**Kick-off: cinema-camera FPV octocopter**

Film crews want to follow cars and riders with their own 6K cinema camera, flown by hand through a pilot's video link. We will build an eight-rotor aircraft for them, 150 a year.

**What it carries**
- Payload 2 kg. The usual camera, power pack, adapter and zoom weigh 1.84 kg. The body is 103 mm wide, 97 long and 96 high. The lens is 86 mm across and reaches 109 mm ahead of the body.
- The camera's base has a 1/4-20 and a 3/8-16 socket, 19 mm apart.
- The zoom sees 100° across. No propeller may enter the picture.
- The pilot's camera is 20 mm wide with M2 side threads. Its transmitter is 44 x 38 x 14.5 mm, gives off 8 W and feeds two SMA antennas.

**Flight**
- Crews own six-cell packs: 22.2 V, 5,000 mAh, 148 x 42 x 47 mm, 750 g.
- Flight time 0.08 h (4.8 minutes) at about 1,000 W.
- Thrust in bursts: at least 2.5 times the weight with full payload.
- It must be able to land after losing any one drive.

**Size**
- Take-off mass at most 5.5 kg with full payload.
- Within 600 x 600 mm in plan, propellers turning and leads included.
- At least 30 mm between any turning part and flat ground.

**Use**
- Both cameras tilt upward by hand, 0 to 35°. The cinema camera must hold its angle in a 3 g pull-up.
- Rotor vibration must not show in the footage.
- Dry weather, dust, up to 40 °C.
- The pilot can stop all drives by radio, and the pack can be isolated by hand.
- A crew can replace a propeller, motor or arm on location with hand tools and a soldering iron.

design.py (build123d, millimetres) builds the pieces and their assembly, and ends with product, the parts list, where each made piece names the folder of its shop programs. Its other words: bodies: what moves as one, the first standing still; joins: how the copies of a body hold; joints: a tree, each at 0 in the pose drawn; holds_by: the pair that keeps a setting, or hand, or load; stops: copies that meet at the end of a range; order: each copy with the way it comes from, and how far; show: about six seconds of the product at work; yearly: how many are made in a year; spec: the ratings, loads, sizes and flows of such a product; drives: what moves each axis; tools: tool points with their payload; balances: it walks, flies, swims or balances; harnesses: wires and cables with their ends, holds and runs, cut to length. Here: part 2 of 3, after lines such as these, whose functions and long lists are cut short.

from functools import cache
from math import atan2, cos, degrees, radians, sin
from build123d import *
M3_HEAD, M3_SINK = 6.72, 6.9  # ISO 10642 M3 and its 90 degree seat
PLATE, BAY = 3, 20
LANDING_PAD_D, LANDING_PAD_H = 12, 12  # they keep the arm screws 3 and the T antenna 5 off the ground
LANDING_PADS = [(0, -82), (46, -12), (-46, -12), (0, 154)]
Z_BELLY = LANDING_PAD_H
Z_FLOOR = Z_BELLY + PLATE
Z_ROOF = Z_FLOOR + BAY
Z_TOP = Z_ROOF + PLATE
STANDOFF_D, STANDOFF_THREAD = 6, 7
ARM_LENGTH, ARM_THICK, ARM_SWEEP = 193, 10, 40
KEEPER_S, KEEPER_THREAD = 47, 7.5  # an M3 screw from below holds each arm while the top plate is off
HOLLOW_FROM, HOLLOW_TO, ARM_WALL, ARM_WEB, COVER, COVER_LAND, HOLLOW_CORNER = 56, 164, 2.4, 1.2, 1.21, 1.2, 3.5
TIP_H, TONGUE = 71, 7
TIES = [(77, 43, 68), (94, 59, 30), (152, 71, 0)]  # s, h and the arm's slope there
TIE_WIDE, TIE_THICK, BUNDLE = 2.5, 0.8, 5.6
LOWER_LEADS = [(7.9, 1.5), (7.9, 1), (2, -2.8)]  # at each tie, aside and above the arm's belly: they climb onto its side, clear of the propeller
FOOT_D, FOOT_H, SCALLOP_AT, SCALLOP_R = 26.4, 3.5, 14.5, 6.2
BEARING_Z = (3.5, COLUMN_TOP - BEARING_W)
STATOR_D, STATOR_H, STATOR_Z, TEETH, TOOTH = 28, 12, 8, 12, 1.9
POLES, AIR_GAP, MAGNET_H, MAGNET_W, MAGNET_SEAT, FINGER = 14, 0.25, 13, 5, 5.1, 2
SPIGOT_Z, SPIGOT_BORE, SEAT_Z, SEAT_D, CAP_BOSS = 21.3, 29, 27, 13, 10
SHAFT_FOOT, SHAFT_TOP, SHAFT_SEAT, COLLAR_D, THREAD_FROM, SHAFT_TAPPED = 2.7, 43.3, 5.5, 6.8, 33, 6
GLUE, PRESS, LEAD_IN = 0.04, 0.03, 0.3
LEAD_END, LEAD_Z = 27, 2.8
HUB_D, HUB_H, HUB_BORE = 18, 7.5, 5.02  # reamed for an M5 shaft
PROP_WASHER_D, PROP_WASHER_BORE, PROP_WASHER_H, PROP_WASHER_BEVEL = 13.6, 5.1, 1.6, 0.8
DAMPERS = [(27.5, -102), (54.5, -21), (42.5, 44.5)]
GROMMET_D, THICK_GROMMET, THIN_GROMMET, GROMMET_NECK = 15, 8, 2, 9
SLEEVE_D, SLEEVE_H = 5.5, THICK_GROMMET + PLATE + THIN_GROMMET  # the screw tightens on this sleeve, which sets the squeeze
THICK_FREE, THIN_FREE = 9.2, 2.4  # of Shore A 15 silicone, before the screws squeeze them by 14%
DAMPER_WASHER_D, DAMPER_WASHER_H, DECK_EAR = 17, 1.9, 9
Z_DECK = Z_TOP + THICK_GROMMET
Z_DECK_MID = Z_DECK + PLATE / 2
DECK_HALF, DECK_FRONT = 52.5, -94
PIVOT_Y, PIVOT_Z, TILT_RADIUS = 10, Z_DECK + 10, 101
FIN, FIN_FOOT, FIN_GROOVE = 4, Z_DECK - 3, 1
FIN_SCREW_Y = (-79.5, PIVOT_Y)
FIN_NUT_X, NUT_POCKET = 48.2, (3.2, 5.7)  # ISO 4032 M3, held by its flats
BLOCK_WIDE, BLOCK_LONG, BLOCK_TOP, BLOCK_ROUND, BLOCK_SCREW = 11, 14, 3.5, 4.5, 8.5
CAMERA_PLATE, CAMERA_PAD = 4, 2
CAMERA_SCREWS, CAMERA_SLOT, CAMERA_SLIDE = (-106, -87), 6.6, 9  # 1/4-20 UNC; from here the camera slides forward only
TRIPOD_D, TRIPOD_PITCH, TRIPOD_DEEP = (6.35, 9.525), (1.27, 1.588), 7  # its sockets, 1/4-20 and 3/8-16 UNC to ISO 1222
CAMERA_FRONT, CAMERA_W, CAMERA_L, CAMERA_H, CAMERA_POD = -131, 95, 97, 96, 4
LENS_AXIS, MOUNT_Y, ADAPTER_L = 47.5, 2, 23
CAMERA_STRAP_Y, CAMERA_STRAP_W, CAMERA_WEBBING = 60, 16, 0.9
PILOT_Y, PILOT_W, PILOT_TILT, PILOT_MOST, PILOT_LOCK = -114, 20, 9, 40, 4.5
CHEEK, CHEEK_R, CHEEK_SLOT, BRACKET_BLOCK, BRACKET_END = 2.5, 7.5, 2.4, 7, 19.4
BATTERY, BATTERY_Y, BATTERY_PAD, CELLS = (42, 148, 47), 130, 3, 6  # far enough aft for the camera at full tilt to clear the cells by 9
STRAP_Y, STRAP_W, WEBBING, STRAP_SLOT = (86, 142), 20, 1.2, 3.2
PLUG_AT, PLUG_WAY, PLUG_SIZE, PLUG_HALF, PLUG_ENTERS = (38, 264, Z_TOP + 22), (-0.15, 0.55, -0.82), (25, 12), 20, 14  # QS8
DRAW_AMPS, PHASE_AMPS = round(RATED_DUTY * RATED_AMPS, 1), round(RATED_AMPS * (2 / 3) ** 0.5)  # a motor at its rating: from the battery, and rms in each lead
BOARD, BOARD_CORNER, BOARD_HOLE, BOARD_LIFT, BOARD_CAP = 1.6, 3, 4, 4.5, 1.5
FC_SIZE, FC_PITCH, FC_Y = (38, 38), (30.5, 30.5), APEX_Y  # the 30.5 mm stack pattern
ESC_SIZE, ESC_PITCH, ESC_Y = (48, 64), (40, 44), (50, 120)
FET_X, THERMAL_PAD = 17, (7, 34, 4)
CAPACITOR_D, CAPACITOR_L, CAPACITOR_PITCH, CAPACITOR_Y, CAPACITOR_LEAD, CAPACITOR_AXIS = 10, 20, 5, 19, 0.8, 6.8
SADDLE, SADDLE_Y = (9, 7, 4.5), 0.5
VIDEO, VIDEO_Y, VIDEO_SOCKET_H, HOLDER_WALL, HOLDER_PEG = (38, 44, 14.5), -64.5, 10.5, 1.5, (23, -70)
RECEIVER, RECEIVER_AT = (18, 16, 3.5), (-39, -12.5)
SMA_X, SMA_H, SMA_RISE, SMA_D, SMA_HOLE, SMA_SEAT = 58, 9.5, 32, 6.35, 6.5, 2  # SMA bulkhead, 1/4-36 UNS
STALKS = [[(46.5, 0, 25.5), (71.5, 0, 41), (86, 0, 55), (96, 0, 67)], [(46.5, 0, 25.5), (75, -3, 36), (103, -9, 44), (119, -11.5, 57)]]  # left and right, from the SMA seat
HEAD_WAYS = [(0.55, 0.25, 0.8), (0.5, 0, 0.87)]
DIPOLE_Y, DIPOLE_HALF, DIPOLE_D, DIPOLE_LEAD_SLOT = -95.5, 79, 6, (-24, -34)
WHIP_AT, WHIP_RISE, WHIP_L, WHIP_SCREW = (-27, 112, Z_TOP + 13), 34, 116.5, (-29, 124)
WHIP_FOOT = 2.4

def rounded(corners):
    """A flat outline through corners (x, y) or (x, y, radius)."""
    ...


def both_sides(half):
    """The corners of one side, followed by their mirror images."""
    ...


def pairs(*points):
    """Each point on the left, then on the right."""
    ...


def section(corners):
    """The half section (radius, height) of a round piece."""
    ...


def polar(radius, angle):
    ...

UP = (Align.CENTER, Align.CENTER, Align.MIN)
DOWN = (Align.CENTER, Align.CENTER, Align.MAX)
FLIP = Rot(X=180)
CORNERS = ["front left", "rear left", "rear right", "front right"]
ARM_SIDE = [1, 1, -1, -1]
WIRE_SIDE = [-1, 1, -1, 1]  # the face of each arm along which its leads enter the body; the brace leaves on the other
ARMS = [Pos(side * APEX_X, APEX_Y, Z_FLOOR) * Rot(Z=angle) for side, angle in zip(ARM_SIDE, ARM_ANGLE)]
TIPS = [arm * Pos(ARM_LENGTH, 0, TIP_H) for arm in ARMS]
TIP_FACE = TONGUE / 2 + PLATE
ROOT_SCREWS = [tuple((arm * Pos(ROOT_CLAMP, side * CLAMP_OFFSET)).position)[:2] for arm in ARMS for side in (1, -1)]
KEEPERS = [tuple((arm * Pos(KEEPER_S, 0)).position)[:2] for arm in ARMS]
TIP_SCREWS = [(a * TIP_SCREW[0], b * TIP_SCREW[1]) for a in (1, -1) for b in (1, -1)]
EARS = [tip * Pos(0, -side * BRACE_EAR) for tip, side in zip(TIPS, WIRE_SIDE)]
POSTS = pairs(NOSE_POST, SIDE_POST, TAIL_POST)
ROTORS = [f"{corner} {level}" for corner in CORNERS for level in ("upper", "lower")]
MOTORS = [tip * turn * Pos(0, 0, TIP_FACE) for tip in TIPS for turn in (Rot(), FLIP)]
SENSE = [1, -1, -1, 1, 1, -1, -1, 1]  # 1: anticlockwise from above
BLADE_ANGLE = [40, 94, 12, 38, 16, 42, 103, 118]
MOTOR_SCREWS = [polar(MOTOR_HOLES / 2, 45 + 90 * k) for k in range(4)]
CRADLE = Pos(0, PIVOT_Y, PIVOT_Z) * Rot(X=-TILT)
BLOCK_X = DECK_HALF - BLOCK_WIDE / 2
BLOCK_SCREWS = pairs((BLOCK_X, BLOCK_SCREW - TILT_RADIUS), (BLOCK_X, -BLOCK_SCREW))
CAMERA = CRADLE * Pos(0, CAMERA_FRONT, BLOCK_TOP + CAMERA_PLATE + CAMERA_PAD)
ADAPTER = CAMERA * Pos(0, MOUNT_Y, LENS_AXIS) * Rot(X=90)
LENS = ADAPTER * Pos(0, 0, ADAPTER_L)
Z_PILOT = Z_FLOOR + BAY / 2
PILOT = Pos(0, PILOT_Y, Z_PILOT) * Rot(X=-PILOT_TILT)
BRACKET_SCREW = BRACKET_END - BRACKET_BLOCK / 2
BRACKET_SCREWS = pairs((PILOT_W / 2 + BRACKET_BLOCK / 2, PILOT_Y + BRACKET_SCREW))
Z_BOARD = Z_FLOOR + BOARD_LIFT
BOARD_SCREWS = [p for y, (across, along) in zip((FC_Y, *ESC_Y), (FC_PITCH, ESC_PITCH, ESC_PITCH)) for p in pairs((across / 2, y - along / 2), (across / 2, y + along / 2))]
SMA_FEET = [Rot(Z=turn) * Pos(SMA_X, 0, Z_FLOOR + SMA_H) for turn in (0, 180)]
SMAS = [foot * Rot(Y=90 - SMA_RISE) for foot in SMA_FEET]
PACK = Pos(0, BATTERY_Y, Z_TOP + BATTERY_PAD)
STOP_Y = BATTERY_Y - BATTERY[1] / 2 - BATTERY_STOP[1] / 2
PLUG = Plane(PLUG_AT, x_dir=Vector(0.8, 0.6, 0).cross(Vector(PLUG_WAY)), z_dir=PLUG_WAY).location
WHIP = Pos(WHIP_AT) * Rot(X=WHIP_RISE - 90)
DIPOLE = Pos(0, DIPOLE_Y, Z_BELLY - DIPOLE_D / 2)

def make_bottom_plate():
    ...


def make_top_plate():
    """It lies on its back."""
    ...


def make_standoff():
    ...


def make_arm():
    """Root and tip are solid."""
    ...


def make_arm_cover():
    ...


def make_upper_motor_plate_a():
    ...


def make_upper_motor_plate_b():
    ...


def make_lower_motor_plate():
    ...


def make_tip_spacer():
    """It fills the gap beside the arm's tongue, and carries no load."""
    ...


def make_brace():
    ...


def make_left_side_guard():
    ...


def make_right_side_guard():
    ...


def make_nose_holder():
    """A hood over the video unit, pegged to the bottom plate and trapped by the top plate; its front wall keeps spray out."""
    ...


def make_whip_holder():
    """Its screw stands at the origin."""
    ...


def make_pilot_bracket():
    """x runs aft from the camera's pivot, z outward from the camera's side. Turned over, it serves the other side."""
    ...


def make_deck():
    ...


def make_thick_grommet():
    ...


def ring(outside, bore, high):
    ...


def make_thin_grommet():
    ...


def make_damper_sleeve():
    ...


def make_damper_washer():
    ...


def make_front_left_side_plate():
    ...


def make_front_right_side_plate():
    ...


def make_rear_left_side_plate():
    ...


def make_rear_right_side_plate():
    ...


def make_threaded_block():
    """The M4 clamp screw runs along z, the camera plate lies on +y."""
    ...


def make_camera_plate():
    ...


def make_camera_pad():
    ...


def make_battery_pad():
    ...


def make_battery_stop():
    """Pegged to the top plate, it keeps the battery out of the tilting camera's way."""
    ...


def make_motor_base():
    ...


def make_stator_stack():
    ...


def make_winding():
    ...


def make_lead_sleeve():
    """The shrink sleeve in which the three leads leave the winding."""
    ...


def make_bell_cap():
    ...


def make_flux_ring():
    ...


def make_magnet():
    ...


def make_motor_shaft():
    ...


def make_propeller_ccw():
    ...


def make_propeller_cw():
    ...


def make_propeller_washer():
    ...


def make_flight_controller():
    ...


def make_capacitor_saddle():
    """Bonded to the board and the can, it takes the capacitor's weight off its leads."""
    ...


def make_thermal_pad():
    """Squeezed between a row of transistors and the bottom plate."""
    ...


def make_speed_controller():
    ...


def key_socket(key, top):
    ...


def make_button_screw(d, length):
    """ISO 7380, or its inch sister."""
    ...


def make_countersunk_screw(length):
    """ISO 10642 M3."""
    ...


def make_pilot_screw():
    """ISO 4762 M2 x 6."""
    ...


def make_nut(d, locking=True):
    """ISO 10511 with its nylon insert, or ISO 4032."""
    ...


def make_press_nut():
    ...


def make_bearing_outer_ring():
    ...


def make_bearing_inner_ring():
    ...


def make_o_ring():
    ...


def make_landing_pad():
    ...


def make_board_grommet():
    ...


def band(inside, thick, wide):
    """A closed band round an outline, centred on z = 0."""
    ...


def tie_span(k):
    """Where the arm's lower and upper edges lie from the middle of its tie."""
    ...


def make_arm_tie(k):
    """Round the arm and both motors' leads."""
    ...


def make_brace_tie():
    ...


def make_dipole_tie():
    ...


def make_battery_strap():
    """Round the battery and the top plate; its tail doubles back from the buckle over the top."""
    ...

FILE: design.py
def make_camera_strap():
    half, t, under = CAMERA_W / 2 + CAMERA_POD, CAMERA_WEBBING, -CAMERA_PAD - CAMERA_PLATE
    with BuildPart() as strap:
        add(band(rounded(both_sides([(44.2, under), (CAMERA_W / 2 + 0.3, 4), (half, 19), (half, 86), (CAMERA_W / 2, CAMERA_H - 4.3), (CAMERA_W / 2 - 4.3, CAMERA_H)])), t, CAMERA_STRAP_W))
        with BuildSketch(Plane.XZ.offset(-CAMERA_H - t + 0.2)):
            with Locations((6, 0)):
                RectangleRounded(72, CAMERA_STRAP_W - 0.2, 4)
        extrude(amount=-1.8)
        with Locations((half + t + 0.5, 68.5, 0)):
            Box(1.4, 11, CAMERA_STRAP_W - 0.2)
    return strap.part


def make_buckle(strap_wide):
    with BuildPart() as buckle:
        with BuildSketch():
            RectangleRounded(strap_wide + 4.4, 12, 3)
            with GridLocations(0, 7.4, 1, 2):
                Rectangle(strap_wide + 0.4, 5, mode=Mode.SUBTRACT)
        extrude(amount=2.2)
    return buckle.part


# ---------------------------------------------------------------- bought: cameras

def make_camera_body():
    half, top = CAMERA_W / 2, CAMERA_H
    with BuildPart() as body:
        with BuildSketch(Plane.XZ):
            add(rounded(both_sides([(half - 4.5, 0), (half, 4.5), (half, top - 4.5), (half - 4.5, top)])))
        extrude(amount=-CAMERA_L)
        chamfer(body.faces().sort_by(Axis.Y)[-1].edges(), 2)
        with BuildSketch(Plane.YZ):  # the face lies back between brow and chin
            Polygon((0, 6.5), (6, 11), (6, top - 11), (0, top - 7), align=None)
        extrude(amount=half, both=True, mode=Mode.SUBTRACT)
        for side in (1, -1):
            extrude(Pos(0, 0, 13) * rounded([(side * (half - 8), 5), (side * (half + 1), 5), (side * (half + 1), 14)]), top - 26, dir=(0, 0, 1), mode=Mode.SUBTRACT)
            extrude(rounded([(side * (half - 5), -1), (side * (half + 1), -1), (side * (half + 1), 8)]), top, dir=(0, 0, 1), mode=Mode.SUBTRACT)
        with BuildSketch(Plane.XZ.offset(-6)):  # teeth under the brow and over the chin
            for x in range(-30, 31, 10):
                Polygon((x - 4, top - 8), (x, top - 14), (x + 4, top - 8), align=None)
                Polygon((x - 4, 7), (x + 4, 7), (x, 14), align=None)
        extrude(amount=2.5)
        with Locations((0, 6, LENS_AXIS)):
            Cylinder(34, 6 - MOUNT_Y, rotation=(90, 0, 0), align=UP)
        with BuildSketch(Plane.XZ.offset(-6)):  # creases from the mount to the corners
            with Locations((0, LENS_AXIS)):
                with PolarLocations(41.5, 4, 45):
                    Rectangle(13, 0.8)
        extrude(amount=-0.5, mode=Mode.SUBTRACT)
        with BuildSketch(Plane.XZ.offset(-6)):  # lens release
            with Locations((36, LENS_AXIS)):
                SlotOverall(17, 7, rotation=90)
        extrude(amount=3.5)
        for side in (1, -1):
            flank = Plane.YZ.offset(side * half)
            pod = flank.offset(side * CAMERA_POD)
            loft([flank * rounded([(29, 17, 4), (94.5, 17, 4), (94.5, 88, 4), (29, 88, 4)]),
                  pod * rounded([(33, 20, 2), (92, 20, 2), (92, 85, 2), (33, 85, 2)])])
            with BuildSketch(pod):  # fan grille, and the card door with its ribs and catch
                with Locations([(37 + 3 * i, 26 + 6.4 * j + 3.2 * (i % 2)) for i in range(6) for j in range(8 - i % 2)]):
                    Polygon((0, -2.7), (1.1, -1.8), (1.1, 1.8), (0, 2.7), (-1.1, 1.8), (-1.1, -1.8), align=None)
                with Locations([(79, z) for z in (25, 29, 33, 37, 41, 45, 63, 67, 71, 75, 79, 83)]):
                    Rectangle(16, 0.9)
                with Locations((74, 54)):
                    Rectangle(2, 11)
                with Locations((89.5, 52.5)):
                    Rectangle(0.6, 62)
            extrude(amount=-side * 1.2, mode=Mode.SUBTRACT)
            with BuildSketch(flank):  # louvres, microphone and screw wells
                with Locations([(22, 24 + 3.2 * j) for j in range(18)]):
                    Rectangle(10, 1.6)
                with Locations((23, 16)):
                    Circle(4.5)
                with Locations((17, 86), (17, 9), (90, 10.5)):
                    Circle(2.3)
                    Circle(1.6, mode=Mode.SUBTRACT)
            extrude(amount=-side * 1.2, mode=Mode.SUBTRACT)
            with BuildSketch(pod):  # the upper rear screw's well
                with Locations((91.5, 87.5)):
                    Circle(2.3)
            extrude(amount=-side * (CAMERA_POD + 0.6), mode=Mode.SUBTRACT)
            with BuildSketch(flank):  # the microphone's holes
                with Locations((23, 16)):
                    Circle(0.6)
                    with PolarLocations(2.3, 6):
                        Circle(0.6)
            extrude(amount=-side * 2.4, mode=Mode.SUBTRACT)
            with BuildSketch(*(Plane((side * (half - 2.4), 2.9, z), z_dir=(3 * side, -2, 0)) for z in (6, top - 6))):  # screws in the corner facets
                Circle(2)
                Circle(1.4, mode=Mode.SUBTRACT)
            extrude(amount=-1, mode=Mode.SUBTRACT)
        with BuildSketch(Plane.XY.offset(top)):  # screen, contact field, keys and screw wells
            with Locations((4, 58)):
                Rectangle(62, 70)
            with Locations((0, 13)):
                Rectangle(23, 10)
            with Locations([(-34.5, y) for y in (33, 45.5, 58, 70.5, 83)]):
                Rectangle(10, 7)
                Rectangle(8, 5, mode=Mode.SUBTRACT)
            with Locations(pairs((39.5, 24), (39.5, 92))):
                Circle(2)
        extrude(amount=-1, mode=Mode.SUBTRACT)
        for x, y, d in ((25.4, 14, 6.35), (35.5, 8.5, 6)):  # accessory threads
            with Locations((x, y, top), (-x, y, top)):
                Cylinder(d / 2, 6, align=DOWN, mode=Mode.SUBTRACT)
        for y, d in zip(CAMERA_SCREWS, TRIPOD_D):  # tripod sockets
            with Locations((0, y - CAMERA_FRONT)):
                Cylinder(d / 2, TRIPOD_DEEP, align=UP, mode=Mode.SUBTRACT)
    return body.part


def make_camera_screen():
    with BuildPart() as screen:
        Box(62, 70, 1, align=DOWN)
    return screen.part


def make_camera_contacts():
    with BuildPart() as field:
        with Locations((0, 0, -1)):
            Box(23, 10, 0.5, align=UP)
            with GridLocations(2.8, 3, 8, 3):
                Cylinder(0.9, 1, align=UP)
    return field.part


def make_camera_battery():
    with BuildPart() as battery:
        with BuildSketch(Plane.YZ):
            Polygon((0, -70), (20, -70), (41, -55), (41, 0), (0, 0), align=None)
        extrude(amount=19, both=True)
        fillet(battery.edges().filter_by(lambda e: e.center().Y > 1), 1.5)
    return battery.part


def make_lens_adapter():
    with BuildPart() as adapter:
        revolve(section([(24, 0), (33, 0), (33, 1.5), (34.5, 2), (34.5, 7), (33.8, 7.4), (33.8, 8.4), (35, 9), (35, ADAPTER_L - 1), (34, ADAPTER_L), (24, ADAPTER_L)]), Axis.Z)
        with BuildSketch(Plane.YZ.offset(33)):  # lens release
            with Locations((0, 15.5)):
                RectangleRounded(17, 12, 2)
        extrude(amount=4)
        with BuildSketch(Plane.YZ.offset(37)):
            with Locations((0, 16)):
                RectangleRounded(11, 7, 1.5)
        extrude(amount=1)
    return adapter.part


def make_lens_barrel():
    with BuildPart() as barrel:
        revolve(section([(0, 0), (35, 0), (37.5, 2), (37.5, 18), (37, 18.3), (38, 19), (38, 24), (37, 24), (37, 39), (38.5, 39), (38.5, 40), (37.5, 40.5), (37.5, 41.3), (38.3, 42), (38.3, 57),
                         (37.5, 57), (37.5, 76), (39, 76), (39, 80), (40.5, 81), (40.5, 83.5), (41.9, 84), (41.9, 87.5), (41.4, 88), (40.3, 88), (40.3, 85), (35, 84.5), (35, 83.5),
                         (28, 82), (28, 81), (26, 80), (26, 76), (0, 76)]), Axis.Z)
        with BuildSketch(Plane.XZ.offset(-37.3)):  # distance window
            with Locations((0, 49.5)):
                RectangleRounded(26, 9, 1)
        extrude(amount=-2, mode=Mode.SUBTRACT)
        for start in (45, 225):  # the hood's bayonet lugs
            revolve(Rot(Z=start) * section([(41, 85.5), (43.2, 85.5), (43.2, 87.3), (41, 87.3)]), Axis.Z, 90)
        with Locations((*polar(37, 30), 6)):  # the mounting index
            Sphere(1.8)
        with Locations([Rot(Z=angle) * Pos(radius, 0, z) * Rot(Y=90) for angle, radius, z in ((16, 37.5, 11), (30, 38.3, 45))]):  # set screws
            Cylinder(0.8, 1.6, mode=Mode.SUBTRACT)
    return barrel.part


def grip_ring(bore, long):
    ribs = 90
    with BuildPart() as grip:
        with BuildSketch():
            Polygon([polar(bore / 2 + (1.7 if k % 2 else 1.1), 180 * k / ribs) for k in range(2 * ribs)], align=None)
            Circle(bore / 2, mode=Mode.SUBTRACT)
        extrude(amount=long)
    return grip.part


def dome(d, edge, middle):
    with BuildPart() as glass:
        with BuildSketch(Plane.XZ):
            with BuildLine():
                Polyline((0, middle), (0, 0), (d / 2, 0), (d / 2, edge))
                TangentArc((0, middle), (d / 2, edge), tangent=(1, 0))
            make_face()
        revolve(axis=Axis.Z)
    return glass.part


def make_pilot_camera():
    with BuildPart() as camera:
        with BuildSketch(Plane.XZ.offset(6)):
            RectangleRounded(PILOT_W, PILOT_W, 2.5)
        extrude(amount=-13)
        with BuildSketch(Plane.XZ.offset(-7)):
            RectangleRounded(15, 14, 2)
        extrude(amount=-5)
        with Locations([(0, y, PILOT_W / 2) for y in (-3, -1, 1, 3, 5)]):  # cooling ribs
            Box(14, 0.9, 1, mode=Mode.SUBTRACT)
        with BuildSketch(Plane.XZ.offset(6)):
            with GridLocations(15, 15, 2, 2):
                Circle(1.2)
        extrude(amount=-1, mode=Mode.SUBTRACT)
        with Locations([(side * PILOT_W / 2, 0, z) for side in (1, -1) for z in (0, -PILOT_LOCK)]):  # M2
            Cylinder(1, 9, rotation=(0, 90, 0), mode=Mode.SUBTRACT)
    return camera.part


def make_pilot_lens():
    with BuildPart() as lens:
        revolve(section([(0, 0), (8, 0), (8, 9), (9.8, 10.5), (9.8, 13.5), (9, 13.5), (7, 12.5), (6.2, 12.5), (6.2, 13.3), (3.8, 13.3), (3.8, 12), (0, 12)]), Axis.Z)
    return lens.part


# ---------------------------------------------------------------- bought: supply and radio

def make_battery():
    wide, long, high = BATTERY
    with BuildPart() as battery:
        Box(wide, long, high, align=UP)
        fillet(battery.edges(), 2)
        with BuildSketch(Plane.XZ.offset(long / 2)):  # the seams between the cells show through the sleeve
            with Locations([(wide * (k / CELLS - 0.5), high) for k in range(1, CELLS)]):
                Polygon((-1.4, 0), (0, -1), (1.4, 0), align=None)
        extrude(amount=22 - long, mode=Mode.SUBTRACT)
    return battery.part


def plug_shell(grow=0):
    """QS8: one end is bevelled, so that it mates one way only."""
    x, y = (size / 2 + grow for size in PLUG_SIZE)
    return rounded([(x, -y, 1), (x, y, 1), (3 - x, y), (-x, y - 3), (-x, 3 - y), (3 - x, -y)])


def make_battery_socket():
    with BuildPart() as socket:
        extrude(plug_shell(), PLUG_HALF, dir=(0, 0, 1))
        chamfer(socket.faces().sort_by(Axis.Z)[0].edges(), 0.8)
        extrude(Pos(0, 0, PLUG_HALF) * plug_shell(PRESS - 1), PLUG_ENTERS, dir=(0, 0, 1))
    return socket.part


def make_power_plug():
    with BuildPart() as plug:
        extrude(plug_shell(), PLUG_HALF, dir=(0, 0, 1))
        extrude(plug_shell(-1), PLUG_ENTERS, dir=(0, 0, 1), mode=Mode.SUBTRACT)
    return plug.part


def make_capacitor():
    """It lies forward over its board in a saddle; z = 0 is the board's top."""
    axis = CAPACITOR_AXIS
    with BuildPart() as capacitor:
        with Locations((0, -1.5, axis)):
            Cylinder(CAPACITOR_D / 2, CAPACITOR_L, rotation=(90, 0, 0), align=UP)
        fillet(capacitor.edges().filter_by(GeomType.CIRCLE), 0.8)
        with GridLocations(CAPACITOR_PITCH, 0, 2, 1):
            with Locations((0, 0, -BOARD - 0.8)):
                Cylinder(CAPACITOR_LEAD / 2, axis + BOARD + 1.3, align=UP)
            with Locations((0, 0, axis)):
                Cylinder(CAPACITOR_LEAD / 2 - 0.05, 2, rotation=(90, 0, 0), align=UP)
    return capacitor.part


def make_video_unit():
    wide, long, high = VIDEO
    with BuildPart() as unit:
        with BuildSketch():
            RectangleRounded(wide, long, 2)
        extrude(amount=high)
        with Locations((0, -long / 2, 3)):  # the camera's cable leaves from this recess
            Box(12, 30, high, align=UP, mode=Mode.SUBTRACT)
        with Locations((0, long / 2, VIDEO_SOCKET_H)):  # JST GH, 6 pins
            Box(9, 6.2, 4.4, mode=Mode.SUBTRACT)
        with Locations([(x, 7, high) for x in range(-12, 13, 4)]):  # cooling ribs
            Box(1.6, 22, 2, mode=Mode.SUBTRACT)
    return unit.part


def make_receiver():
    with BuildPart() as receiver:
        Box(*RECEIVER, align=UP)
        fillet(receiver.edges().filter_by(Axis.Z), 1.5)
    return receiver.part


def make_sma_jack():
    with BuildPart() as jack:
        extrude(key_socket(8, -SMA_SEAT), -2)
        revolve(section([(0, -7.5), (1.6, -7.5), (1.6, -3), (SMA_D / 2, -3), (SMA_D / 2, 8), (0, 8)]), Axis.Z)
    return jack.part


def make_sma_nut():
    with BuildPart() as nut:
        extrude(key_socket(8, 0), 1.8)
        Hole(SMA_D / 2)
    return nut.part


def make_antenna_plug():
    with BuildPart() as plug:
        with BuildSketch(Plane.XY.offset(3.5)):  # knurled for the fingers
            Polygon([polar(4.3 if k % 2 else 4, 7.5 * k) for k in range(48)], align=None)
        extrude(amount=8)
        with Locations((0, 0, 11.5)):
            Cylinder(3.2, 4.5, align=UP)
        Cylinder(SMA_D / 2, 8, align=UP, mode=Mode.SUBTRACT)
    return plug.part


def make_antenna_stalk(k):
    (x, z), way = polar(16, SMA_RISE), Vector(cos(radians(SMA_RISE)), 0, sin(radians(SMA_RISE)))
    with BuildPart() as stalk:
        with BuildLine():
            Spline((x, 0, z), *STALKS[k], tangents=(way, HEAD_WAYS[k]))
        with BuildSketch(Plane((x, 0, z), z_dir=way)):
            Circle(2.2)
        sweep()
    return stalk.part


def make_left_antenna_head():
    with BuildPart() as head:
        revolve(section([(0, 0), (3.5, 0), (8.7, 2, 1), (8.7, 11, 1.5), (6.5, 11), (6.3, 10.6), (0, 10.6)]), Axis.Z)
    return head.part


def make_right_antenna_head():
    with BuildPart() as head:
        revolve(section([(0, 0), (4.4, 0, 1), (4.4, 12.5, 0.8), (0, 12.5)]), Axis.Z)
    return head.part


def make_dipole():
    """The T antenna, along z."""
    half = [(DIPOLE_D / 2, 8, 1), (0.8, 9.5), (0.8, DIPOLE_HALF - 13), (1.5, DIPOLE_HALF - 12), (1.5, DIPOLE_HALF, 1), (0, DIPOLE_HALF)]
    with BuildPart() as dipole:
        revolve(section([*half, *((c[0], -c[1], *c[2:]) for c in reversed(half))]), Axis.Z)
    return dipole.part


def make_whip():
    with BuildPart() as whip:
        revolve(section([(0, -14), (2, -14), (2, 10), (0.8, 13), (0.8, WHIP_L - 14), (1.7, WHIP_L - 13), (1.7, WHIP_L, 1.2), (0, WHIP_L)]), Axis.Z)
    return whip.part


# ---------------------------------------------------------------- assembly

if __name__ == "__main__":
    arm, spacer, brace, standoff, bracket, block = make_arm(), make_tip_spacer(), make_brace(), make_standoff(), make_pilot_bracket(), make_threaded_block()
    plate_a, plate_b, lower_plate = make_upper_motor_plate_a(), make_upper_motor_plate_b(), make_lower_motor_plate()
    base, stack, winding, sleeve, cap, flux_ring = make_motor_base(), make_stator_stack(), make_winding(), make_lead_sleeve(), make_bell_cap(), make_flux_ring()
    magnet, shaft, outer_ring, inner_ring, o_ring = make_magnet(), make_motor_shaft(), make_bearing_outer_ring(), make_bearing_inner_ring(), make_o_ring()
    ccw, cw, propeller_washer = make_propeller_ccw(), make_propeller_cw(), make_propeller_washer()
    thick, thin, damper_washer, press_nut = make_thick_grommet(), make_thin_grommet(), make_damper_washer(), make_press_nut()
    m3_washer, m4_washer, inch_washer, pilot_screw = ring(7, 3.2, 0.5), ring(9, 4.3, 0.8), ring(12, 6.4, 1.6), make_pilot_screw()
    speed_controller, board_grommet, capacitor = make_speed_controller(), make_board_grommet(), make_capacitor()
    arm_cover, damper_sleeve, landing_pad, saddle, thermal_pad = make_arm_cover(), make_damper_sleeve(), make_landing_pad(), make_capacitor_saddle(), make_thermal_pad()
    jack, jack_nut, antenna_plug, brace_tie = make_sma_jack(), make_sma_nut(), make_antenna_plug(), make_brace_tie()
    strap, buckle, ties = make_battery_strap(), make_buckle(STRAP_W), [make_arm_tie(k) for k in range(3)]

    hubs = [Pos((motor * Pos(0, 0, SEAT_Z + HUB_H / 2)).position) * Rot(Z=angle) for motor, angle in zip(MOTORS, BLADE_ANGLE)]
    spans = [(EARS[a].position, EARS[b].position) for a, b in ((0, 1), (3, 2))]
    braces = [Pos((a + b) / 2) * Rot(Z=degrees(atan2(b.Y - a.Y, b.X - a.X))) * Pos(0, 0, TONGUE / 2 - PLATE) for a, b in spans]
    heads = [foot * Plane(stalk[-1], z_dir=heading).location for foot, stalk, heading in zip(SMA_FEET, STALKS, HEAD_WAYS)]
    tie_places = [[frame * Pos(s, 0, h) * Rot(Y=-slope) * Plane(origin=(0, 0, 0), x_dir=(0, side, 0), z_dir=(side, 0, 0)).location for frame, side in zip(ARMS, WIRE_SIDE)] for s, h, slope in TIES]
    outward = {side: Plane(origin=(0, 0, 0), x_dir=(0, side, 0), z_dir=(side, 0, 0)).location for side in (1, -1)}
    fins = {side: Pos(side * (DECK_HALF + FIN), PIVOT_Y, PIVOT_Z) * outward[-side] for side in (1, -1)}
    clamps = [CRADLE * Pos(side * (DECK_HALF + FIN), y) * outward[side] for y in (-TILT_RADIUS, 0) for side in (1, -1)]
    dampers = [Pos(x, y, Z_TOP) for x, y in pairs(*DAMPERS)]
    boards = [Pos(x, y, Z_FLOOR) for x, y in BOARD_SCREWS]
    on_edge = [frame * Rot(X=-90) * Pos(0, 0, -ARM_THICK / 2) for frame in ARMS]

    assembly = Compound(children=[
        Pos(0, 0, Z_BELLY) * make_bottom_plate(),  # Bottom plate-1
        Pos(0, 0, Z_TOP) * Rot(Y=180) * make_top_plate(),  # Top plate-1
        *[Pos(x, y, Z_BELLY) * landing_pad for x, y in LANDING_PADS],  # Landing pad
        *[Pos(x, y, Z_FLOOR) * standoff for x, y in POSTS],  # Standoff
        *[Pos(x, y, Z_BELLY) * FLIP * make_button_screw(3, 9) for x, y in POSTS + BRACKET_SCREWS],  # Body screw
        *[Pos(x, y, Z_TOP) * make_button_screw(3, 9) for x, y in POSTS],  # Body screw
        *[place * arm for place in on_edge],  # Arm
        *[place * Pos(0, 0, ARM_THICK - COVER) * arm_cover for place in on_edge],  # Arm cover
        *[Pos(x, y, Z_BELLY) * FLIP * make_button_screw(3, 9) for x, y in KEEPERS],  # Keeper screw
        *[Pos(x, y, Z_TOP) * make_button_screw(4, 35) for x, y in ROOT_SCREWS],  # Root screw
        *[Pos(x, y, Z_BELLY) * FLIP * make_nut(4) for x, y in ROOT_SCREWS],  # Root nut
        *[MOTORS[k] * FLIP * plate_a for k in (0, 4)],  # Upper motor plate A
        *[MOTORS[k] * FLIP * plate_b for k in (2, 6)],  # Upper motor plate B
        *[motor * FLIP * lower_plate for motor in MOTORS[1::2]],  # Lower motor plate
        *[tip * Rot(Z=turn) * Pos(0, 0, -TONGUE / 2) * spacer for tip in TIPS for turn in (0, 180)],  # Tip spacer

        *[tip * Pos(x, y, TIP_FACE) * make_button_screw(3, 18) for tip in TIPS for x, y in TIP_SCREWS],  # Tip screw
        *[tip * Pos(x, y, -TIP_FACE) * FLIP * make_nut(3) for tip in TIPS for x, y in TIP_SCREWS],  # Tip nut
        *[place * brace for place in braces],  # Brace
        *[ear * Pos(0, 0, TIP_FACE) * make_button_screw(3, 12) for ear in EARS],  # Brace screw
        *[ear * Pos(0, 0, TONGUE / 2 - PLATE) * FLIP * make_nut(3) for ear in EARS],  # Brace nut
        *[place * Pos(3, 0) * outward[1] * brace_tie for place in braces],  # Brace tie
        *[place * ties[0] for place in tie_places[0]],  # Inner arm tie
        *[place * ties[1] for place in tie_places[1]],  # Middle arm tie
        *[place * ties[2] for place in tie_places[2]],  # Outer arm tie

        *[motor * base for motor in MOTORS],  # Motor base
        *[motor * Pos(x, y, (M3_SINK - M3_HEAD) / 2 - PLATE) * FLIP * make_countersunk_screw(6) for motor in MOTORS for x, y in MOTOR_SCREWS],  # Motor screw
        *[motor * Pos(0, 0, STATOR_Z) * stack for motor in MOTORS],  # Stator stack
        *[motor * Pos(0, 0, STATOR_Z) * winding for motor in MOTORS],  # Stator winding
        *[motor * sleeve for motor in MOTORS],  # Stator lead sleeve
        *[motor * Pos(0, 0, z) * outer_ring for motor in MOTORS for z in BEARING_Z],  # Bearing outer ring
        *[motor * Pos(0, 0, z) * inner_ring for motor in MOTORS for z in BEARING_Z],  # Bearing inner ring
        *[motor * shaft for motor in MOTORS],  # Motor shaft
        *[motor * cap for motor in MOTORS],  # Bell cap
        *[motor * flux_ring for motor in MOTORS],  # Flux ring
        *[motor * Rot(Z=360 * k / POLES) * magnet for motor in MOTORS for k in range(0, POLES, 2)],  # Rotor magnet
        *[motor * Rot(Z=360 * k / POLES) * magnet for motor in MOTORS for k in range(1, POLES, 2)],  # Reversed rotor magnet
        *[motor * Pos(0, 0, (SHAFT_FOOT + BEARING_Z[0]) / 2) * o_ring for motor in MOTORS],  # Preload O-ring
        *[motor * Pos(0, 0, SHAFT_FOOT) * FLIP * m3_washer for motor in MOTORS],  # Shaft washer
        *[motor * Pos(0, 0, SHAFT_FOOT - 0.5) * FLIP * make_button_screw(3, 5) for motor in MOTORS],  # Shaft screw
        *[hub * ccw for hub, sense in zip(hubs, SENSE) if sense > 0],  # Propeller CCW
        *[hub * cw for hub, sense in zip(hubs, SENSE) if sense < 0],  # Propeller CW
        *[motor * Pos(0, 0, SEAT_Z + HUB_H) * propeller_washer for motor in MOTORS],  # Propeller washer
        *[motor * Pos(0, 0, SEAT_Z + HUB_H + PROP_WASHER_H) * make_nut(5) for motor in MOTORS],  # Propeller nut

        *[Pos(x, y, Z_ROOF) * FLIP * press_nut for x, y in pairs(*DAMPERS)],  # Press nut
        *[place * damper_sleeve for place in dampers],  # Damper sleeve
        *[place * Pos(0, 0, (THICK_GROMMET - THICK_FREE) / 2) * thick for place in dampers],  # Thick grommet
        Pos(0, 0, Z_DECK) * make_deck(),  # Deck-1
        *[place * Pos(0, 0, SLEEVE_H - (THIN_GROMMET + THIN_FREE) / 2) * thin for place in dampers],  # Thin grommet
        *[place * Pos(0, 0, SLEEVE_H) * damper_washer for place in dampers],  # Damper washer
        *[place * Pos(0, 0, SLEEVE_H + DAMPER_WASHER_H) * make_button_screw(3, 20) for place in dampers],  # Damper screw
        fins[1] * make_front_left_side_plate(),  # Front left side plate-1
        fins[-1] * make_front_right_side_plate(),  # Front right side plate-1
        fins[1] * make_rear_left_side_plate(),  # Rear left side plate-1
        fins[-1] * make_rear_right_side_plate(),  # Rear right side plate-1
        *[Pos(side * (DECK_HALF + FIN), y, Z_DECK_MID) * outward[side] * make_button_screw(3, 12) for y in FIN_SCREW_Y for side in (1, -1)],  # Side plate screw
        *[Pos(side * FIN_NUT_X, y, Z_DECK_MID) * outward[-side] * Rot(Z=90) * make_nut(3, False) for y in FIN_SCREW_Y for side in (1, -1)],  # Side plate nut
        *[CRADLE * Pos(side * BLOCK_X, y) * outward[way] * block for y, way in ((-TILT_RADIUS, 1), (0, -1)) for side in (1, -1)],  # Threaded block
        *[place * m4_washer for place in clamps],  # Tilt washer
        *[place * Pos(0, 0, 0.8) * make_button_screw(4, 14) for place in clamps],  # Tilt screw
        CRADLE * Pos(0, 0, BLOCK_TOP) * make_camera_plate(),  # Camera plate-1
        *[CRADLE * Pos(x, y, BLOCK_TOP + CAMERA_PLATE - (M3_SINK - M3_HEAD) / 2) * make_countersunk_screw(10) for x, y in BLOCK_SCREWS],  # Block screw
        CRADLE * Pos(0, 0, BLOCK_TOP + CAMERA_PLATE) * make_camera_pad(),  # Camera pad-1
        *[CRADLE * Pos(0, y, BLOCK_TOP) * FLIP * inch_washer for y in CAMERA_SCREWS],  # Camera washer
        *[CRADLE * Pos(0, y, BLOCK_TOP - 1.6) * FLIP * make_button_screw(6.35, 12.7) for y in CAMERA_SCREWS],  # Camera screw

        CAMERA * make_camera_body(),  # Camera body-1
        CAMERA * Pos(0, CAMERA_SCREWS[1] - CAMERA_FRONT) * ring(TRIPOD_D[1], TRIPOD_D[0], TRIPOD_DEEP - 1),  # Reducing bush-1
        CAMERA * Pos(4, 58, CAMERA_H) * make_camera_screen(),  # Camera screen-1
        CAMERA * Pos(0, 13, CAMERA_H) * make_camera_contacts(),  # Camera contacts-1
        CAMERA * Pos(-21, CAMERA_L, CAMERA_H - 0.5) * make_camera_battery(),  # Camera power pack-1
        ADAPTER * make_lens_adapter(),  # Lens adapter-1
        LENS * make_lens_barrel(),  # Lens barrel-1
        LENS * Pos(0, 0, 24) * grip_ring(74, 15),  # Zoom grip-1
        LENS * Pos(0, 0, 57) * grip_ring(75, 19),  # Focus grip-1
        LENS * Pos(0, 0, 76) * dome(52, 2, 9),  # Front element-1
        CAMERA * Pos(0, CAMERA_STRAP_Y) * Rot(X=90) * make_camera_strap(),  # Camera strap-1
        CAMERA * Pos(CAMERA_W / 2 + CAMERA_POD + CAMERA_WEBBING, CAMERA_STRAP_Y, 79) * outward[1] * make_buckle(CAMERA_STRAP_W),  # Camera buckle-1

        *[Pos(0, PILOT_Y, Z_PILOT) * Rot(Y=turn) * Pos(PILOT_W / 2, 0) * outward[1] * bracket for turn in (0, 180)],  # Pilot bracket
        PILOT * make_pilot_camera(),  # Pilot camera-1
        PILOT * Pos(0, -6) * Rot(X=90) * make_pilot_lens(),  # Pilot lens-1
        PILOT * Pos(0, -18) * Rot(X=90) * dome(7.6, 0.5, 1.6),  # Pilot front element-1
        *[PILOT * Pos(side * (PILOT_W / 2 + CHEEK), 0, z) * outward[side] * pilot_screw for z in (0, -PILOT_LOCK) for side in (1, -1)],  # Pilot screw
        Pos(0, VIDEO_Y, Z_FLOOR) * make_video_unit(),  # Video unit-1
        Pos(0, VIDEO_Y, Z_FLOOR) * make_nose_holder(),  # Nose holder-1
        Pos(0, 0, Z_FLOOR) * make_left_side_guard(),  # Left side guard-1
        Pos(0, 0, Z_FLOOR) * make_right_side_guard(),  # Right side guard-1
        *[place * jack for place in SMAS],  # SMA jack
        *[place * jack_nut for place in SMAS],  # SMA nut
        *[place * antenna_plug for place in SMAS],  # Antenna plug
        SMA_FEET[0] * make_antenna_stalk(0),  # Left antenna stalk-1
        SMA_FEET[1] * make_antenna_stalk(1),  # Right antenna stalk-1
        heads[0] * make_left_antenna_head(),  # Left antenna head-1
        heads[1] * make_right_antenna_head(),  # Right antenna head-1
        Pos(*RECEIVER_AT, Z_FLOOR) * make_receiver(),  # Receiver-1
        DIPOLE * outward[1] * make_dipole(),  # T antenna-1
        DIPOLE * outward[1] * make_dipole_tie(),  # Antenna tie-1
        Pos(*WHIP_SCREW, Z_TOP) * make_whip_holder(),  # Whip holder-1
        Pos(*WHIP_SCREW, Z_TOP + WHIP_FOOT) * make_button_screw(3, 10),  # Whip screw-1
        Pos(*WHIP_SCREW, Z_ROOF) * FLIP * make_nut(3),  # Whip nut-1
        WHIP * make_whip(),  # Whip antenna-1

        Pos(0, FC_Y, Z_BOARD) * make_flight_controller(),  # Flight controller-1
        *[Pos(0, y, Z_BOARD) * speed_controller for y in ESC_Y],  # Speed controller
        *[Pos(0, y + CAPACITOR_Y, Z_BOARD + BOARD) * capacitor for y in ESC_Y],  # Capacitor
        *[Pos(0, y + SADDLE_Y, Z_BOARD + BOARD) * saddle for y in ESC_Y],  # Capacitor saddle
        *[Pos(x, y, Z_FLOOR) * thermal_pad for x, y in pairs(*((FET_X, y) for y in ESC_Y))],  # Thermal pad
        *[place * board_grommet for place in boards],  # Board grommet
        *[place * Pos(0, 0, -PLATE) * FLIP * make_button_screw(3, 16) for place in boards],  # Board screw
        *[place * Pos(0, 0, BOARD_LIFT + BOARD + BOARD_CAP) * Rot(Z=90) * make_nut(3) for place in boards],  # Board nut
        Pos(0, BATTERY_Y - 25, Z_TOP) * make_battery_pad(),  # Battery pad-1
        Pos(0, STOP_Y, Z_TOP) * make_battery_stop(),  # Battery stop-1
        PACK * make_battery(),  # Battery-1
        *[PACK * Pos(0, y - BATTERY_Y) * Rot(X=90) * strap for y in STRAP_Y],  # Battery strap
        *[PACK * Pos(BATTERY[0] / 2 + WEBBING, y - BATTERY_Y, 31) * outward[1] * buckle for y in STRAP_Y],  # Battery buckle
        PLUG * make_battery_socket(),  # Battery socket-1
        PLUG * Pos(0, 0, PLUG_HALF) * make_power_plug(),  # Power plug-1
    ])


# ---------------------------------------------------------------- product

def copies(piece, count, group=0):
    """The names of a piece's copies, in groups of count."""
    return [f"{piece}-{group * count + n + 1}" for n in range(count)]


def put(names, way, travel=40):
    return {"put": names, "from": list(way), "travel": travel}


def point(place, x=0, y=0, z=0):
    return list((place * Pos(x, y, z)).position)


def way(place, x=0, y=0, z=0):
    return list(((place * Pos(x, y, z)).position - place.position).normalized())


def thread(male, d, pitch, start, end):
    return {"male": male, "d": d, "pitch": pitch, "from": list(start), "to": list(end)}


def made(names, material, finish, **more):
    return {name: {"folder": name.lower().replace(" ", "_"), "material": material, "finish": finish, **more} for name in names}


def unit(name, material, finish, grams, **more):
    return {"bought": name, "material": material, "finish": finish, "grams": grams, **more}


ABOVE, BELOW, LEFT, RIGHT, AFT = (0, 0, 1), (0, 0, -1), (1, 0, 0), (-1, 0, 0), (0, 1, 0)
FRAME = "aluminium 6061-T6"
PRINTED = "PA12"
FRAME_LOOK, BLACK, ANODISED, RED, CAMERA_LOOK = "#343b41 anodised", "#202326 plastic", "#272b30 anodised", "#c8323c anodised", "#30383e paint"
HANDS = ["Left", "Right"]
SIDE_PLATES = ["Front left side plate", "Front right side plate", "Rear left side plate", "Rear right side plate"]
MAGNETS = ["Rotor magnet", "Reversed rotor magnet"]
ARM_TIES = ["Inner arm tie", "Middle arm tie", "Outer arm tie"]
MOTOR_PLATES = [name for k in range(4) for name in (f"Upper motor plate {'AB'[k % 2]}-{k // 2 + 1}", f"Lower motor plate-{k + 1}")]
PROPELLERS = [f"Propeller {'CCW' if sense > 0 else 'CW'}-{k // 2 + 1}" for k, sense in enumerate(SENSE)]
STATOR = "wound stator 28 x 12 for a brushless motor, 12 slots, 1100 rpm/V, 22.2 V, 45 A peak"
CINEMA = "6K cinema camera with its power pack, EF adapter and 11-20 mm zoom"  # four purchases that latch together and feed each other by their own contacts
CINEMA_PARTS = ["Camera body-1", "Camera screen-1", "Camera contacts-1", "Camera power pack-1", "Lens adapter-1", "Lens barrel-1", "Zoom grip-1", "Focus grip-1", "Front element-1"]
FPV = "digital FPV camera 20 x 20, M2 sides"
PILOT_PARTS = ["Pilot camera-1", "Pilot lens-1", "Pilot front element-1"]
ANTENNA = "5.8 GHz circular antenna on a flexible stalk, SMA"
SMA_PITCH = 0.706
THREADLOCKED = {  # screws that have no locknut, and what their copies run into; the tilt and camera screws, which are often undone, go in dry
    "Shaft screw": copies("Motor shaft", 8), "Motor screw": [base for base in copies("Motor base", 8) for _ in MOTOR_SCREWS],
    "Body screw": [*copies("Standoff", 6), *copies("Pilot bracket", 2), *copies("Standoff", 6)], "Keeper screw": copies("Arm", 4), "Damper screw": copies("Press nut", 6),
    "Side plate screw": copies("Side plate nut", 4), "Block screw": copies("Threaded block", 4), "Pilot screw": ["Pilot camera-1"] * 4}

pieces = {
    **made(["Bottom plate", "Top plate", "Arm cover", "Upper motor plate A", "Upper motor plate B", "Lower motor plate", "Brace", "Deck", "Damper washer", "Camera plate", *SIDE_PLATES], FRAME, FRAME_LOOK),
    **made(["Arm"], FRAME, FRAME_LOOK, threads=[thread(False, 3, 0.5, (KEEPER_S, 0, ARM_THICK / 2), (KEEPER_S, -KEEPER_THREAD, ARM_THICK / 2))]),
    **made(["Damper sleeve"], "aluminium 6061-T6", "aluminium"),
    **made(["Tip spacer", "Nose holder", "Whip holder", "Battery stop", "Capacitor saddle"], PRINTED, BLACK),
    **made(["Left side guard", "Right side guard"], PRINTED, "#46525c plastic"),
    **made(["Thick grommet"], "silicone", "#cfd8dc plastic"),
    **made(["Thin grommet"], "silicone", "#6a7479 plastic"),
    **made(["Camera pad", "Battery pad"], "rubber", "black rubber"),
    **made(["Propeller CCW", "Propeller CW"], "PA6-GF30", "#323c42 plastic"),
    **made(["Flight controller", "Speed controller"], "FR4", "black"),
    **made(["Standoff"], "aluminium 6061-T6", ANODISED, threads=[thread(False, 3, 0.5, (0, 0, a), (0, 0, b)) for a, b in ((0, STANDOFF_THREAD), (BAY, BAY - STANDOFF_THREAD))]),
    **made(["Pilot bracket"], "aluminium 6061-T6", ANODISED,
           threads=[thread(False, 3, 0.5, (BRACKET_SCREW, side * BAY / 2, BRACKET_BLOCK / 2), (BRACKET_SCREW, side * (BAY / 2 - STANDOFF_THREAD), BRACKET_BLOCK / 2)) for side in (1, -1)]),
    **made(["Threaded block"], "aluminium 6061-T6", "aluminium",
           threads=[thread(False, 4, 0.7, (0, 0, BLOCK_WIDE / 2), (0, 0, -BLOCK_WIDE / 2)), thread(False, 3, 0.5, (BLOCK_SCREW, BLOCK_TOP, 0), (BLOCK_SCREW, -BLOCK_ROUND, 0))]),
    **made(["Motor base"], "aluminium 6061-T6", ANODISED, threads=[thread(False, 3, 0.5, (x, y, 0), (x, y, FOOT_H)) for x, y in MOTOR_SCREWS]),
    **made(["Bell cap"], "aluminium 7075-T6", RED),
    **made(["Propeller washer"], "aluminium 6061-T6", RED),
    **made(["Flux ring"], "mild steel S235", "#272b30 paint"),
    **made(["Motor shaft"], "stainless steel 303", "stainless steel",
           threads=[thread(True, 5, 0.8, (0, 0, SHAFT_TOP), (0, 0, THREAD_FROM)), thread(False, 3, 0.5, (0, 0, SHAFT_FOOT), (0, 0, SHAFT_FOOT + SHAFT_TAPPED))]),

    **{name: {"bought": size, "finish": "stainless steel"} for name, size in {
        "Root nut": "ISO10511 M4", "Tip screw": "ISO7380 M3x18", "Tip nut": "ISO10511 M3",
        "Brace screw": "ISO7380 M3x12", "Brace nut": "ISO10511 M3", "Motor screw": "ISO10642 M3x6", "Shaft washer": "ISO7089 M3", "Shaft screw": "ISO7380 M3x5",
        "Press nut": "CLINCH M3", "Damper screw": "ISO7380 M3x20", "Side plate screw": "ISO7380 M3x12", "Side plate nut": "ISO4032 M3", "Tilt washer": "ISO7089 M4",
        "Tilt screw": "ISO7380 M4x14", "Block screw": "ISO10642 M3x10", "Camera washer": "ISO7089 M6", "Board screw": "ISO7380 M3x16",
        "Board nut": "ISO10511 M3", "Whip screw": "ISO7380 M3x10", "Whip nut": "ISO10511 M3", "Bearing outer ring": "BEARING 685", "Bearing inner ring": "BEARING 685"}.items()},
    "Root screw": {"bought": "ISO7380 M4x35", "finish": "blackened steel"},
    "Propeller nut": {"bought": "ISO7040 M5", "finish": "blackened steel"},
    "Pilot screw": {"bought": "ISO4762 M2x6", "finish": "blackened steel"},
    "Preload O-ring": {"bought": "ORING 5x1"},
    "Landing pad": {"bought": f"FOOT {LANDING_PAD_D}x{LANDING_PAD_H}", "finish": "black rubber"},
    **{name: unit("button head socket screw M3 x 9", "steel", "blackened steel", 0.6, threads=[thread(True, 3, 0.5, (0, 0, 0), (0, 0, -9))]) for name in ("Body screw", "Keeper screw")},
    "Reducing bush": unit("reducing bush 3/8-16 to 1/4-20", "brass", "nickel", 1.5,
                          threads=[thread(male, d, pitch, (0, 0, 0), (0, 0, TRIPOD_DEEP - 1)) for male, d, pitch in zip((False, True), TRIPOD_D, TRIPOD_PITCH)]),
    # 1/4-20 tripod socket, ISO 1222: the screw enters 5.1 of its 7
    "Camera screw": unit("button head screw 1/4-20 x 1/2", "steel", "stainless steel", 4, threads=[thread(True, 6.35, 1.27, (0, 0, 0), (0, 0, -12.7))]),
    "Stator stack": unit(STATOR, "electrical steel M270-35A", "#59626a paint", 20),
    "Stator winding": unit(STATOR, "copper", "copper", 14),
    "Stator lead sleeve": unit(STATOR, "PVC", BLACK, 0.5),
    **{name: unit(f"arc magnet N52H 13 x 5 x 1.1, {pole} inside", "neodymium", "nickel", 0.53) for name, pole in zip(MAGNETS, ("north", "south"))},
    "Thermal pad": unit("soft thermal gap pad 34 x 7 x 4, 5 W/mK, insulating", "silicone", "#8a94a0 plastic", 2.8),
    "Board grommet": unit("M3 silicone stack grommet", "silicone", "#3c78b4 plastic", 0.15),
    "Capacitor": unit("low-ESR capacitor 1000 uF 35 V, 10 x 20", "aluminium", "#23262e plastic", 3),
    **{name: unit("cable tie 2.5 x 100", "PA6", BLACK, 0.2, flexible=True) for name in [*ARM_TIES, "Brace tie", "Antenna tie"]},
    "Camera body": unit(CINEMA, "aluminium", CAMERA_LOOK, 935,
                        threads=[thread(False, d, pitch, (0, y - CAMERA_FRONT, 0), (0, y - CAMERA_FRONT, TRIPOD_DEEP)) for y, d, pitch in zip(CAMERA_SCREWS, TRIPOD_D, TRIPOD_PITCH)]),
    "Camera screen": unit(CINEMA, "PC", "#66727a plastic", 14),
    "Camera contacts": unit(CINEMA, "brass", "nickel", 1),
    "Camera power pack": unit(CINEMA, "ABS", "#3a434a plastic", 220),
    "Lens adapter": unit(CINEMA, "aluminium", ANODISED, 110),
    "Lens barrel": unit(CINEMA, "aluminium", "#283238 paint", 510),
    "Zoom grip": unit(CINEMA, "rubber", "#46545e plastic", 6),
    "Focus grip": unit(CINEMA, "rubber", "#46545e plastic", 8),
    "Front element": unit(CINEMA, "glass", "#12302a paint", 36),
    "Pilot camera": unit(FPV, "aluminium", "aluminium", 5, threads=[thread(False, 2, 0.4, (side * PILOT_W / 2, 0, z), (side * (PILOT_W / 2 - 4.5), 0, z)) for side in (1, -1) for z in (0, -PILOT_LOCK)]),
    "Pilot lens": unit(FPV, "aluminium", ANODISED, 3),
    "Pilot front element": unit(FPV, "glass", "#12302a paint", 0.2),
    "Video unit": unit("digital video transmitter 5.8 GHz, 9 V 8 W, 44 x 38 x 14.5", "aluminium", "#5b646b paint", 38),
    "Receiver": unit("diversity receiver 868 MHz, 5 V 0.4 W, in shrink sleeve", "PVC", BLACK, 2),
    "SMA jack": unit("SMA bulkhead jack", "brass", "brass", 3, threads=[thread(True, SMA_D, SMA_PITCH, (0, 0, 8), (0, 0, -SMA_SEAT))]),
    "SMA nut": unit("SMA nut 1/4-36", "brass", "brass", 0.4, threads=[thread(False, SMA_D, SMA_PITCH, (0, 0, 0), (0, 0, 1.8))]),
    "Antenna plug": unit(ANTENNA, "brass", "brass", 3.5, threads=[thread(False, SMA_D, SMA_PITCH, (0, 0, 3.5), (0, 0, 8))]),
    **{f"{hand} antenna stalk": unit(ANTENNA, "PVC", BLACK, 5) for hand in HANDS},
    "Left antenna head": unit(ANTENNA, "PC", "#d5e4ee plastic", 3),
    "Right antenna head": unit(ANTENNA, "PC", "#39444c plastic", 1),
    "T antenna": unit("868 MHz T dipole antenna", "PVC", BLACK, 3.5),
    "Whip antenna": unit("868 MHz whip antenna", "PVC", BLACK, 2.5),
    "Battery": unit("LiPo battery 6S 22.2 V 5000 mAh 75C", "PVC", "#a9b9c2 plastic", 750),
    "Battery socket": unit("QS8-S anti-spark socket, 110 A, 300 A peak", "PA6", "#ee3b45 plastic", 17),
    "Power plug": unit("QS8-S plug, 110 A, 300 A peak", "PA6", "#ee3b45 plastic", 15),
    # Each buckle is sewn into its strap and goes on with it
    "Battery strap": unit("hook-and-loop strap 20 x 300 with buckle", "fabric", "#2a292e plastic", 6, flexible=True),
    "Battery buckle": unit("hook-and-loop strap 20 x 300 with buckle", "steel", "nickel", 1.5),
    "Camera strap": unit("hook-and-loop strap 16 x 500 with buckle", "fabric", "#262d33 plastic", 8, flexible=True),
    "Camera buckle": unit("hook-and-loop strap 16 x 500 with buckle", "steel", "nickel", 1.3),
}


def magnets(k):
    return [name for kind in MAGNETS for name in copies(kind, POLES // 2, k)]


def rotor_copies(k):
    singles = ["Motor shaft", "Bell cap", "Flux ring", "Preload O-ring", "Shaft washer", "Shaft screw", "Propeller washer", "Propeller nut"]
    return [*(f"{name}-{k + 1}" for name in singles), PROPELLERS[k], *copies("Bearing inner ring", 2, k), *magnets(k)]


def motor_joins(k):
    n = k + 1
    return [[f"Stator stack-{n}", f"Motor base-{n}", "glue"], [f"Motor shaft-{n}", f"Bell cap-{n}", "press"], [f"Flux ring-{n}", f"Bell cap-{n}", "glue"],
            *([name, f"Motor base-{n}", "press"] for name in copies("Bearing outer ring", 2, k)), *([name, f"Flux ring-{n}", "glue"] for name in magnets(k))]


def motor_steps(k):
    """Once its glue has cured, each bell is balanced to G6.3 by a dab of putty inside the ring's lip."""
    n, top, foot = k + 1, way(MOTORS[k], z=1), way(MOTORS[k], z=-1)
    return [{"group": f"bell {n}", "steps": [{"put": [f"Bell cap-{n}"]}, put([f"Motor shaft-{n}"], foot), put([f"Flux ring-{n}"], foot), put(magnets(k), foot)]},
            {"group": f"motor {n}", "steps": [
                {"put": [f"Motor base-{n}"]}, put([f"Bearing outer ring-{2 * n - 1}", f"Bearing inner ring-{2 * n - 1}"], foot), put([f"Bearing outer ring-{2 * n}", f"Bearing inner ring-{2 * n}"], top),
                put([f"Stator stack-{n}", f"Stator winding-{n}", f"Stator lead sleeve-{n}"], top), put([f"@bell {n}"], top), put([f"Preload O-ring-{n}"], foot), put([f"Shaft washer-{n}"], foot),
                put([f"Shaft screw-{n}"], foot), put([MOTOR_PLATES[k]], foot), put(copies("Motor screw", 4, k), foot)]}]


def arm_steps(k):
    return [*motor_steps(2 * k), *motor_steps(2 * k + 1),
            {"group": f"arm {k + 1}", "steps": [{"put": [f"Arm-{k + 1}"]}, put([f"Arm cover-{k + 1}"], way(ARMS[k], y=1), 15),
                                               put([f"@motor {2 * k + 2}"], BELOW, 90), put(copies("Tip spacer", 2, k), ABOVE), put([f"@motor {2 * k + 1}"], ABOVE),
                                               put(copies("Tip screw", 4, k), ABOVE, 70), put(copies("Tip nut", 4, k), BELOW, 80)]}]


# Torques: M2 0.2 N m, M3 0.6, M4 1.5, M5 and 1/4-20 2.5
order = [
    *(step for k in range(4) for step in arm_steps(k)),
    *({"group": board, "steps": [{"put": [board]}, put(copies("Board grommet", 4, k), BELOW, 15), *(put([f"{name}-{k}"], ABOVE) for name in ("Capacitor saddle", "Capacitor") if k)]}
      for k, board in enumerate(["Flight controller-1", "Speed controller-1", "Speed controller-2"])),
    *({"group": f"guard {k + 1}", "steps": [{"put": [f"{hand} side guard-1"]}, put([f"SMA jack-{k + 1}"], way(SMAS[k], z=-1)), put([f"SMA nut-{k + 1}"], way(SMAS[k], z=1))]}
      for k, hand in enumerate(HANDS)),
    {"group": "pilot", "steps": [{"put": PILOT_PARTS}, put(["Pilot bracket-1"], LEFT), put(["Pilot screw-1", "Pilot screw-3"], LEFT), put(["Pilot bracket-2"], RIGHT), put(["Pilot screw-2", "Pilot screw-4"], RIGHT)]},
    {"group": "lid", "steps": [{"put": ["Top plate-1"]}, put(copies("Press nut", 6), BELOW), put(["Whip holder-1"], ABOVE), put(["Whip screw-1"], ABOVE), put(["Whip nut-1"], BELOW),
                               put(["Whip antenna-1"], way(WHIP, z=1))]},
    {"group": "deck", "steps": [{"put": ["Deck-1"]}, put(copies("Side plate nut", 4), ABOVE), put([f"{name}-1" for name in SIDE_PLATES[::2]], LEFT), put(["Side plate screw-1", "Side plate screw-3"], LEFT),
                                put([f"{name}-1" for name in SIDE_PLATES[1::2]], RIGHT), put(["Side plate screw-2", "Side plate screw-4"], RIGHT)]},
    {"group": "camera", "steps": [{"put": CINEMA_PARTS}, put(["Reducing bush-1"], way(CRADLE, z=-1))]},
    {"group": "cradle", "steps": [{"put": ["Camera plate-1"]}, put(copies("Threaded block", 4), way(CRADLE, z=-1)), put(copies("Block screw", 4), way(CRADLE, z=1)), put(["Camera pad-1"], way(CRADLE, z=1)),
                                  put(["@camera"], way(CRADLE, z=1)), put(copies("Camera washer", 2), way(CRADLE, z=-1)), put(copies("Camera screw", 2), way(CRADLE, z=-1)),
                                  {"put": ["Camera strap-1"], "in_place": "tied"}, put(["Camera buckle-1"], LEFT)]},
    {"put": ["Bottom plate-1"]},
    put(copies("Standoff", 6), ABOVE), put(copies("Body screw", 6), BELOW),
    put(["@pilot"], ABOVE), put(["Body screw-7", "Body screw-8"], BELOW),
    put(["T antenna-1"], BELOW), {"put": ["Antenna tie-1"], "in_place": "tied"},
    put(copies("Landing pad", 4), BELOW), put(copies("Thermal pad", 4), ABOVE),
    put(copies("Board screw", 12), BELOW), put(["@Flight controller-1"], ABOVE), put(["@Speed controller-1"], ABOVE), put(["@Speed controller-2"], ABOVE), put(copies("Board nut", 12), ABOVE),
    put(["Video unit-1", "Receiver-1"], ABOVE), put(["Nose holder-1"], ABOVE),
    *(step for n in range(1, 5) for step in (put([f"@arm {n}"], ABOVE), put([f"Keeper screw-{n}"], BELOW))),
    put(["@guard 1"], ABOVE), put(["@guard 2"], ABOVE),
    {"put": [name for tie in ARM_TIES for name in copies(tie, 4)], "in_place": "tied"},
    put(["@lid"], ABOVE, 120), put(copies("Body screw", 14)[8:], ABOVE), put(copies("Root screw", 8), ABOVE, 50), put(copies("Root nut", 8), BELOW),
    put(["Brace-1"], LEFT), put(["Brace-2"], RIGHT), put(copies("Brace screw", 4), ABOVE, 60), put(copies("Brace nut", 4), BELOW, 60), {"put": copies("Brace tie", 2), "in_place": "tied"},
    put(copies("Thick grommet", 6), ABOVE), put(copies("Damper sleeve", 6), ABOVE), put(["@deck"], ABOVE, 120),
    put(copies("Thin grommet", 6), ABOVE), put(copies("Damper washer", 6), ABOVE), put(copies("Damper screw", 6), ABOVE),
    put(["@cradle"], ABOVE, 120),
    put(["Tilt washer-1", "Tilt washer-3"], LEFT, 15), put(["Tilt screw-1", "Tilt screw-3"], LEFT, 20), put(["Tilt washer-2", "Tilt washer-4"], RIGHT, 15), put(["Tilt screw-2", "Tilt screw-4"], RIGHT, 20),
    put(["Battery stop-1"], ABOVE, 15), put(["Battery pad-1"], (0, 1, 1)), put(["Battery-1", "Battery socket-1"], (0, 1, 1), 100),
    {"put": copies("Battery strap", 2), "in_place": "tied"}, put(copies("Battery buckle", 2), LEFT, 15),
    *(put([f"Antenna plug-{k + 1}", f"{hand} antenna stalk-1", f"{hand} antenna head-1"], way(SMAS[k], z=1), 6) for k, hand in enumerate(HANDS)),
    *(put(names[k::2], side) for k, side in enumerate((ABOVE, BELOW)) for names in (PROPELLERS, copies("Propeller washer", 8), copies("Propeller nut", 8))),
    put(["Power plug-1"], PLUG_WAY, 12),
]


def motor_harness(k):
    """Three phase leads in braid: along the arm's back or belly, in under the top plate, and aft to their speed controller."""
    a, lower = divmod(k, 2)
    rear, side, hand = int(CORNERS[a].startswith("rear")), WIRE_SIDE[a], ARM_SIDE[a]
    on_arm, in_bay, lengths = MOTOR_ROUTES[2 * rear + lower]
    *led, parting = [point(ARMS[a], s, side * aside, h) for s, aside, h in on_arm] + [[hand * x, y, z] for x, y, z in in_bay]
    holds = {"parting": {"at": parting, "along": AFT}}
    for n, (name, (s, h, slope)) in enumerate(zip(("inner", "middle", "outer"), TIES)):
        frame, (low, high) = ARMS[a] * Pos(s, 0, h) * Rot(Y=-slope), tie_span(n)
        aside, above = (LOWER_LEADS[n][0], low + LOWER_LEADS[n][1]) if lower else (0, high + BUNDLE / 2)
        holds[name] = {"by": f"{ARM_TIES[n]}-{a + 1}", "at": point(frame, 0, side * aside, above), "along": way(frame, x=-1)}
    channel = 2 - hand + lower
    return {"name": f"{ROTORS[k].capitalize()} motor leads", "after": "Outer arm tie-4", "holds": holds,
            "ends": {"motor": {"on": f"Stator lead sleeve-{k + 1}", "by": "lead", "at": point(MOTORS[k], -LEAD_END, 0, LEAD_Z), "out": way(MOTORS[k], x=-1), "row": way(MOTORS[k], y=1), "pitch": 2.4},
                     "esc": {"board": f"Speed controller-{rear + 1}", "ref": f"J{channel}"}},
            "runs": [["motor", lengths[0], "outer"], {"via": ["outer", lengths[1], "middle", lengths[2], "inner", lengths[3], *led, "parting"], "cover": "braid"}, ["parting", lengths[4], "esc"]],
            "wires": [[f"M{channel}{phase}", f"motor.{n}", f"esc.{n}", "AWG18 silicone black", PHASE_AMPS] for n, phase in enumerate("UVW", 1)]}


def signal_harness(name, ref, far, run, cores):
    """From a socket of the flight controller, pin to pin. cores: net, colour and amps."""
    return {"name": name, "after": "Nose holder-1", "ends": {"fc": {"board": "Flight controller-1", "ref": ref, "keyed": "by the lead's length"}, "far": far}, "runs": [["fc", *run, "far"]],
            "wires": [[net, f"fc.{n}", f"far.{n}", f"AWG28 silicone {colour}", amps] for n, (net, colour, amps) in enumerate(cores, 1)]}


def command_harness(n, run):
    return signal_harness(f"Speed controller {n} commands", f"J{n}", {"board": f"Speed controller-{n}", "ref": "J6"}, run,
                          [(f"VBAT{n}>FUSED", "red", 0.6), ("GND", "black", 0.6), *((f"S{4 * n - 4 + m}>M{m}", "white", 0.01) for m in range(1, 5)), (f"CUR{n}>CUR", "yellow", 0.01), (f"TLM{n}>TLM", "blue", 0.01)])


def coax(name, after, radio, antenna, run, **more):
    return {"name": name, "after": after, "ends": {"radio": {"by": "U.FL", **radio}, "antenna": {"by": "lead", **antenna}}, "runs": [["radio", *run, "antenna"]],
            "cables": [{"kind": "coax 1.13", "d": 1.13, "from": "radio", "to": "antenna"}], **more}
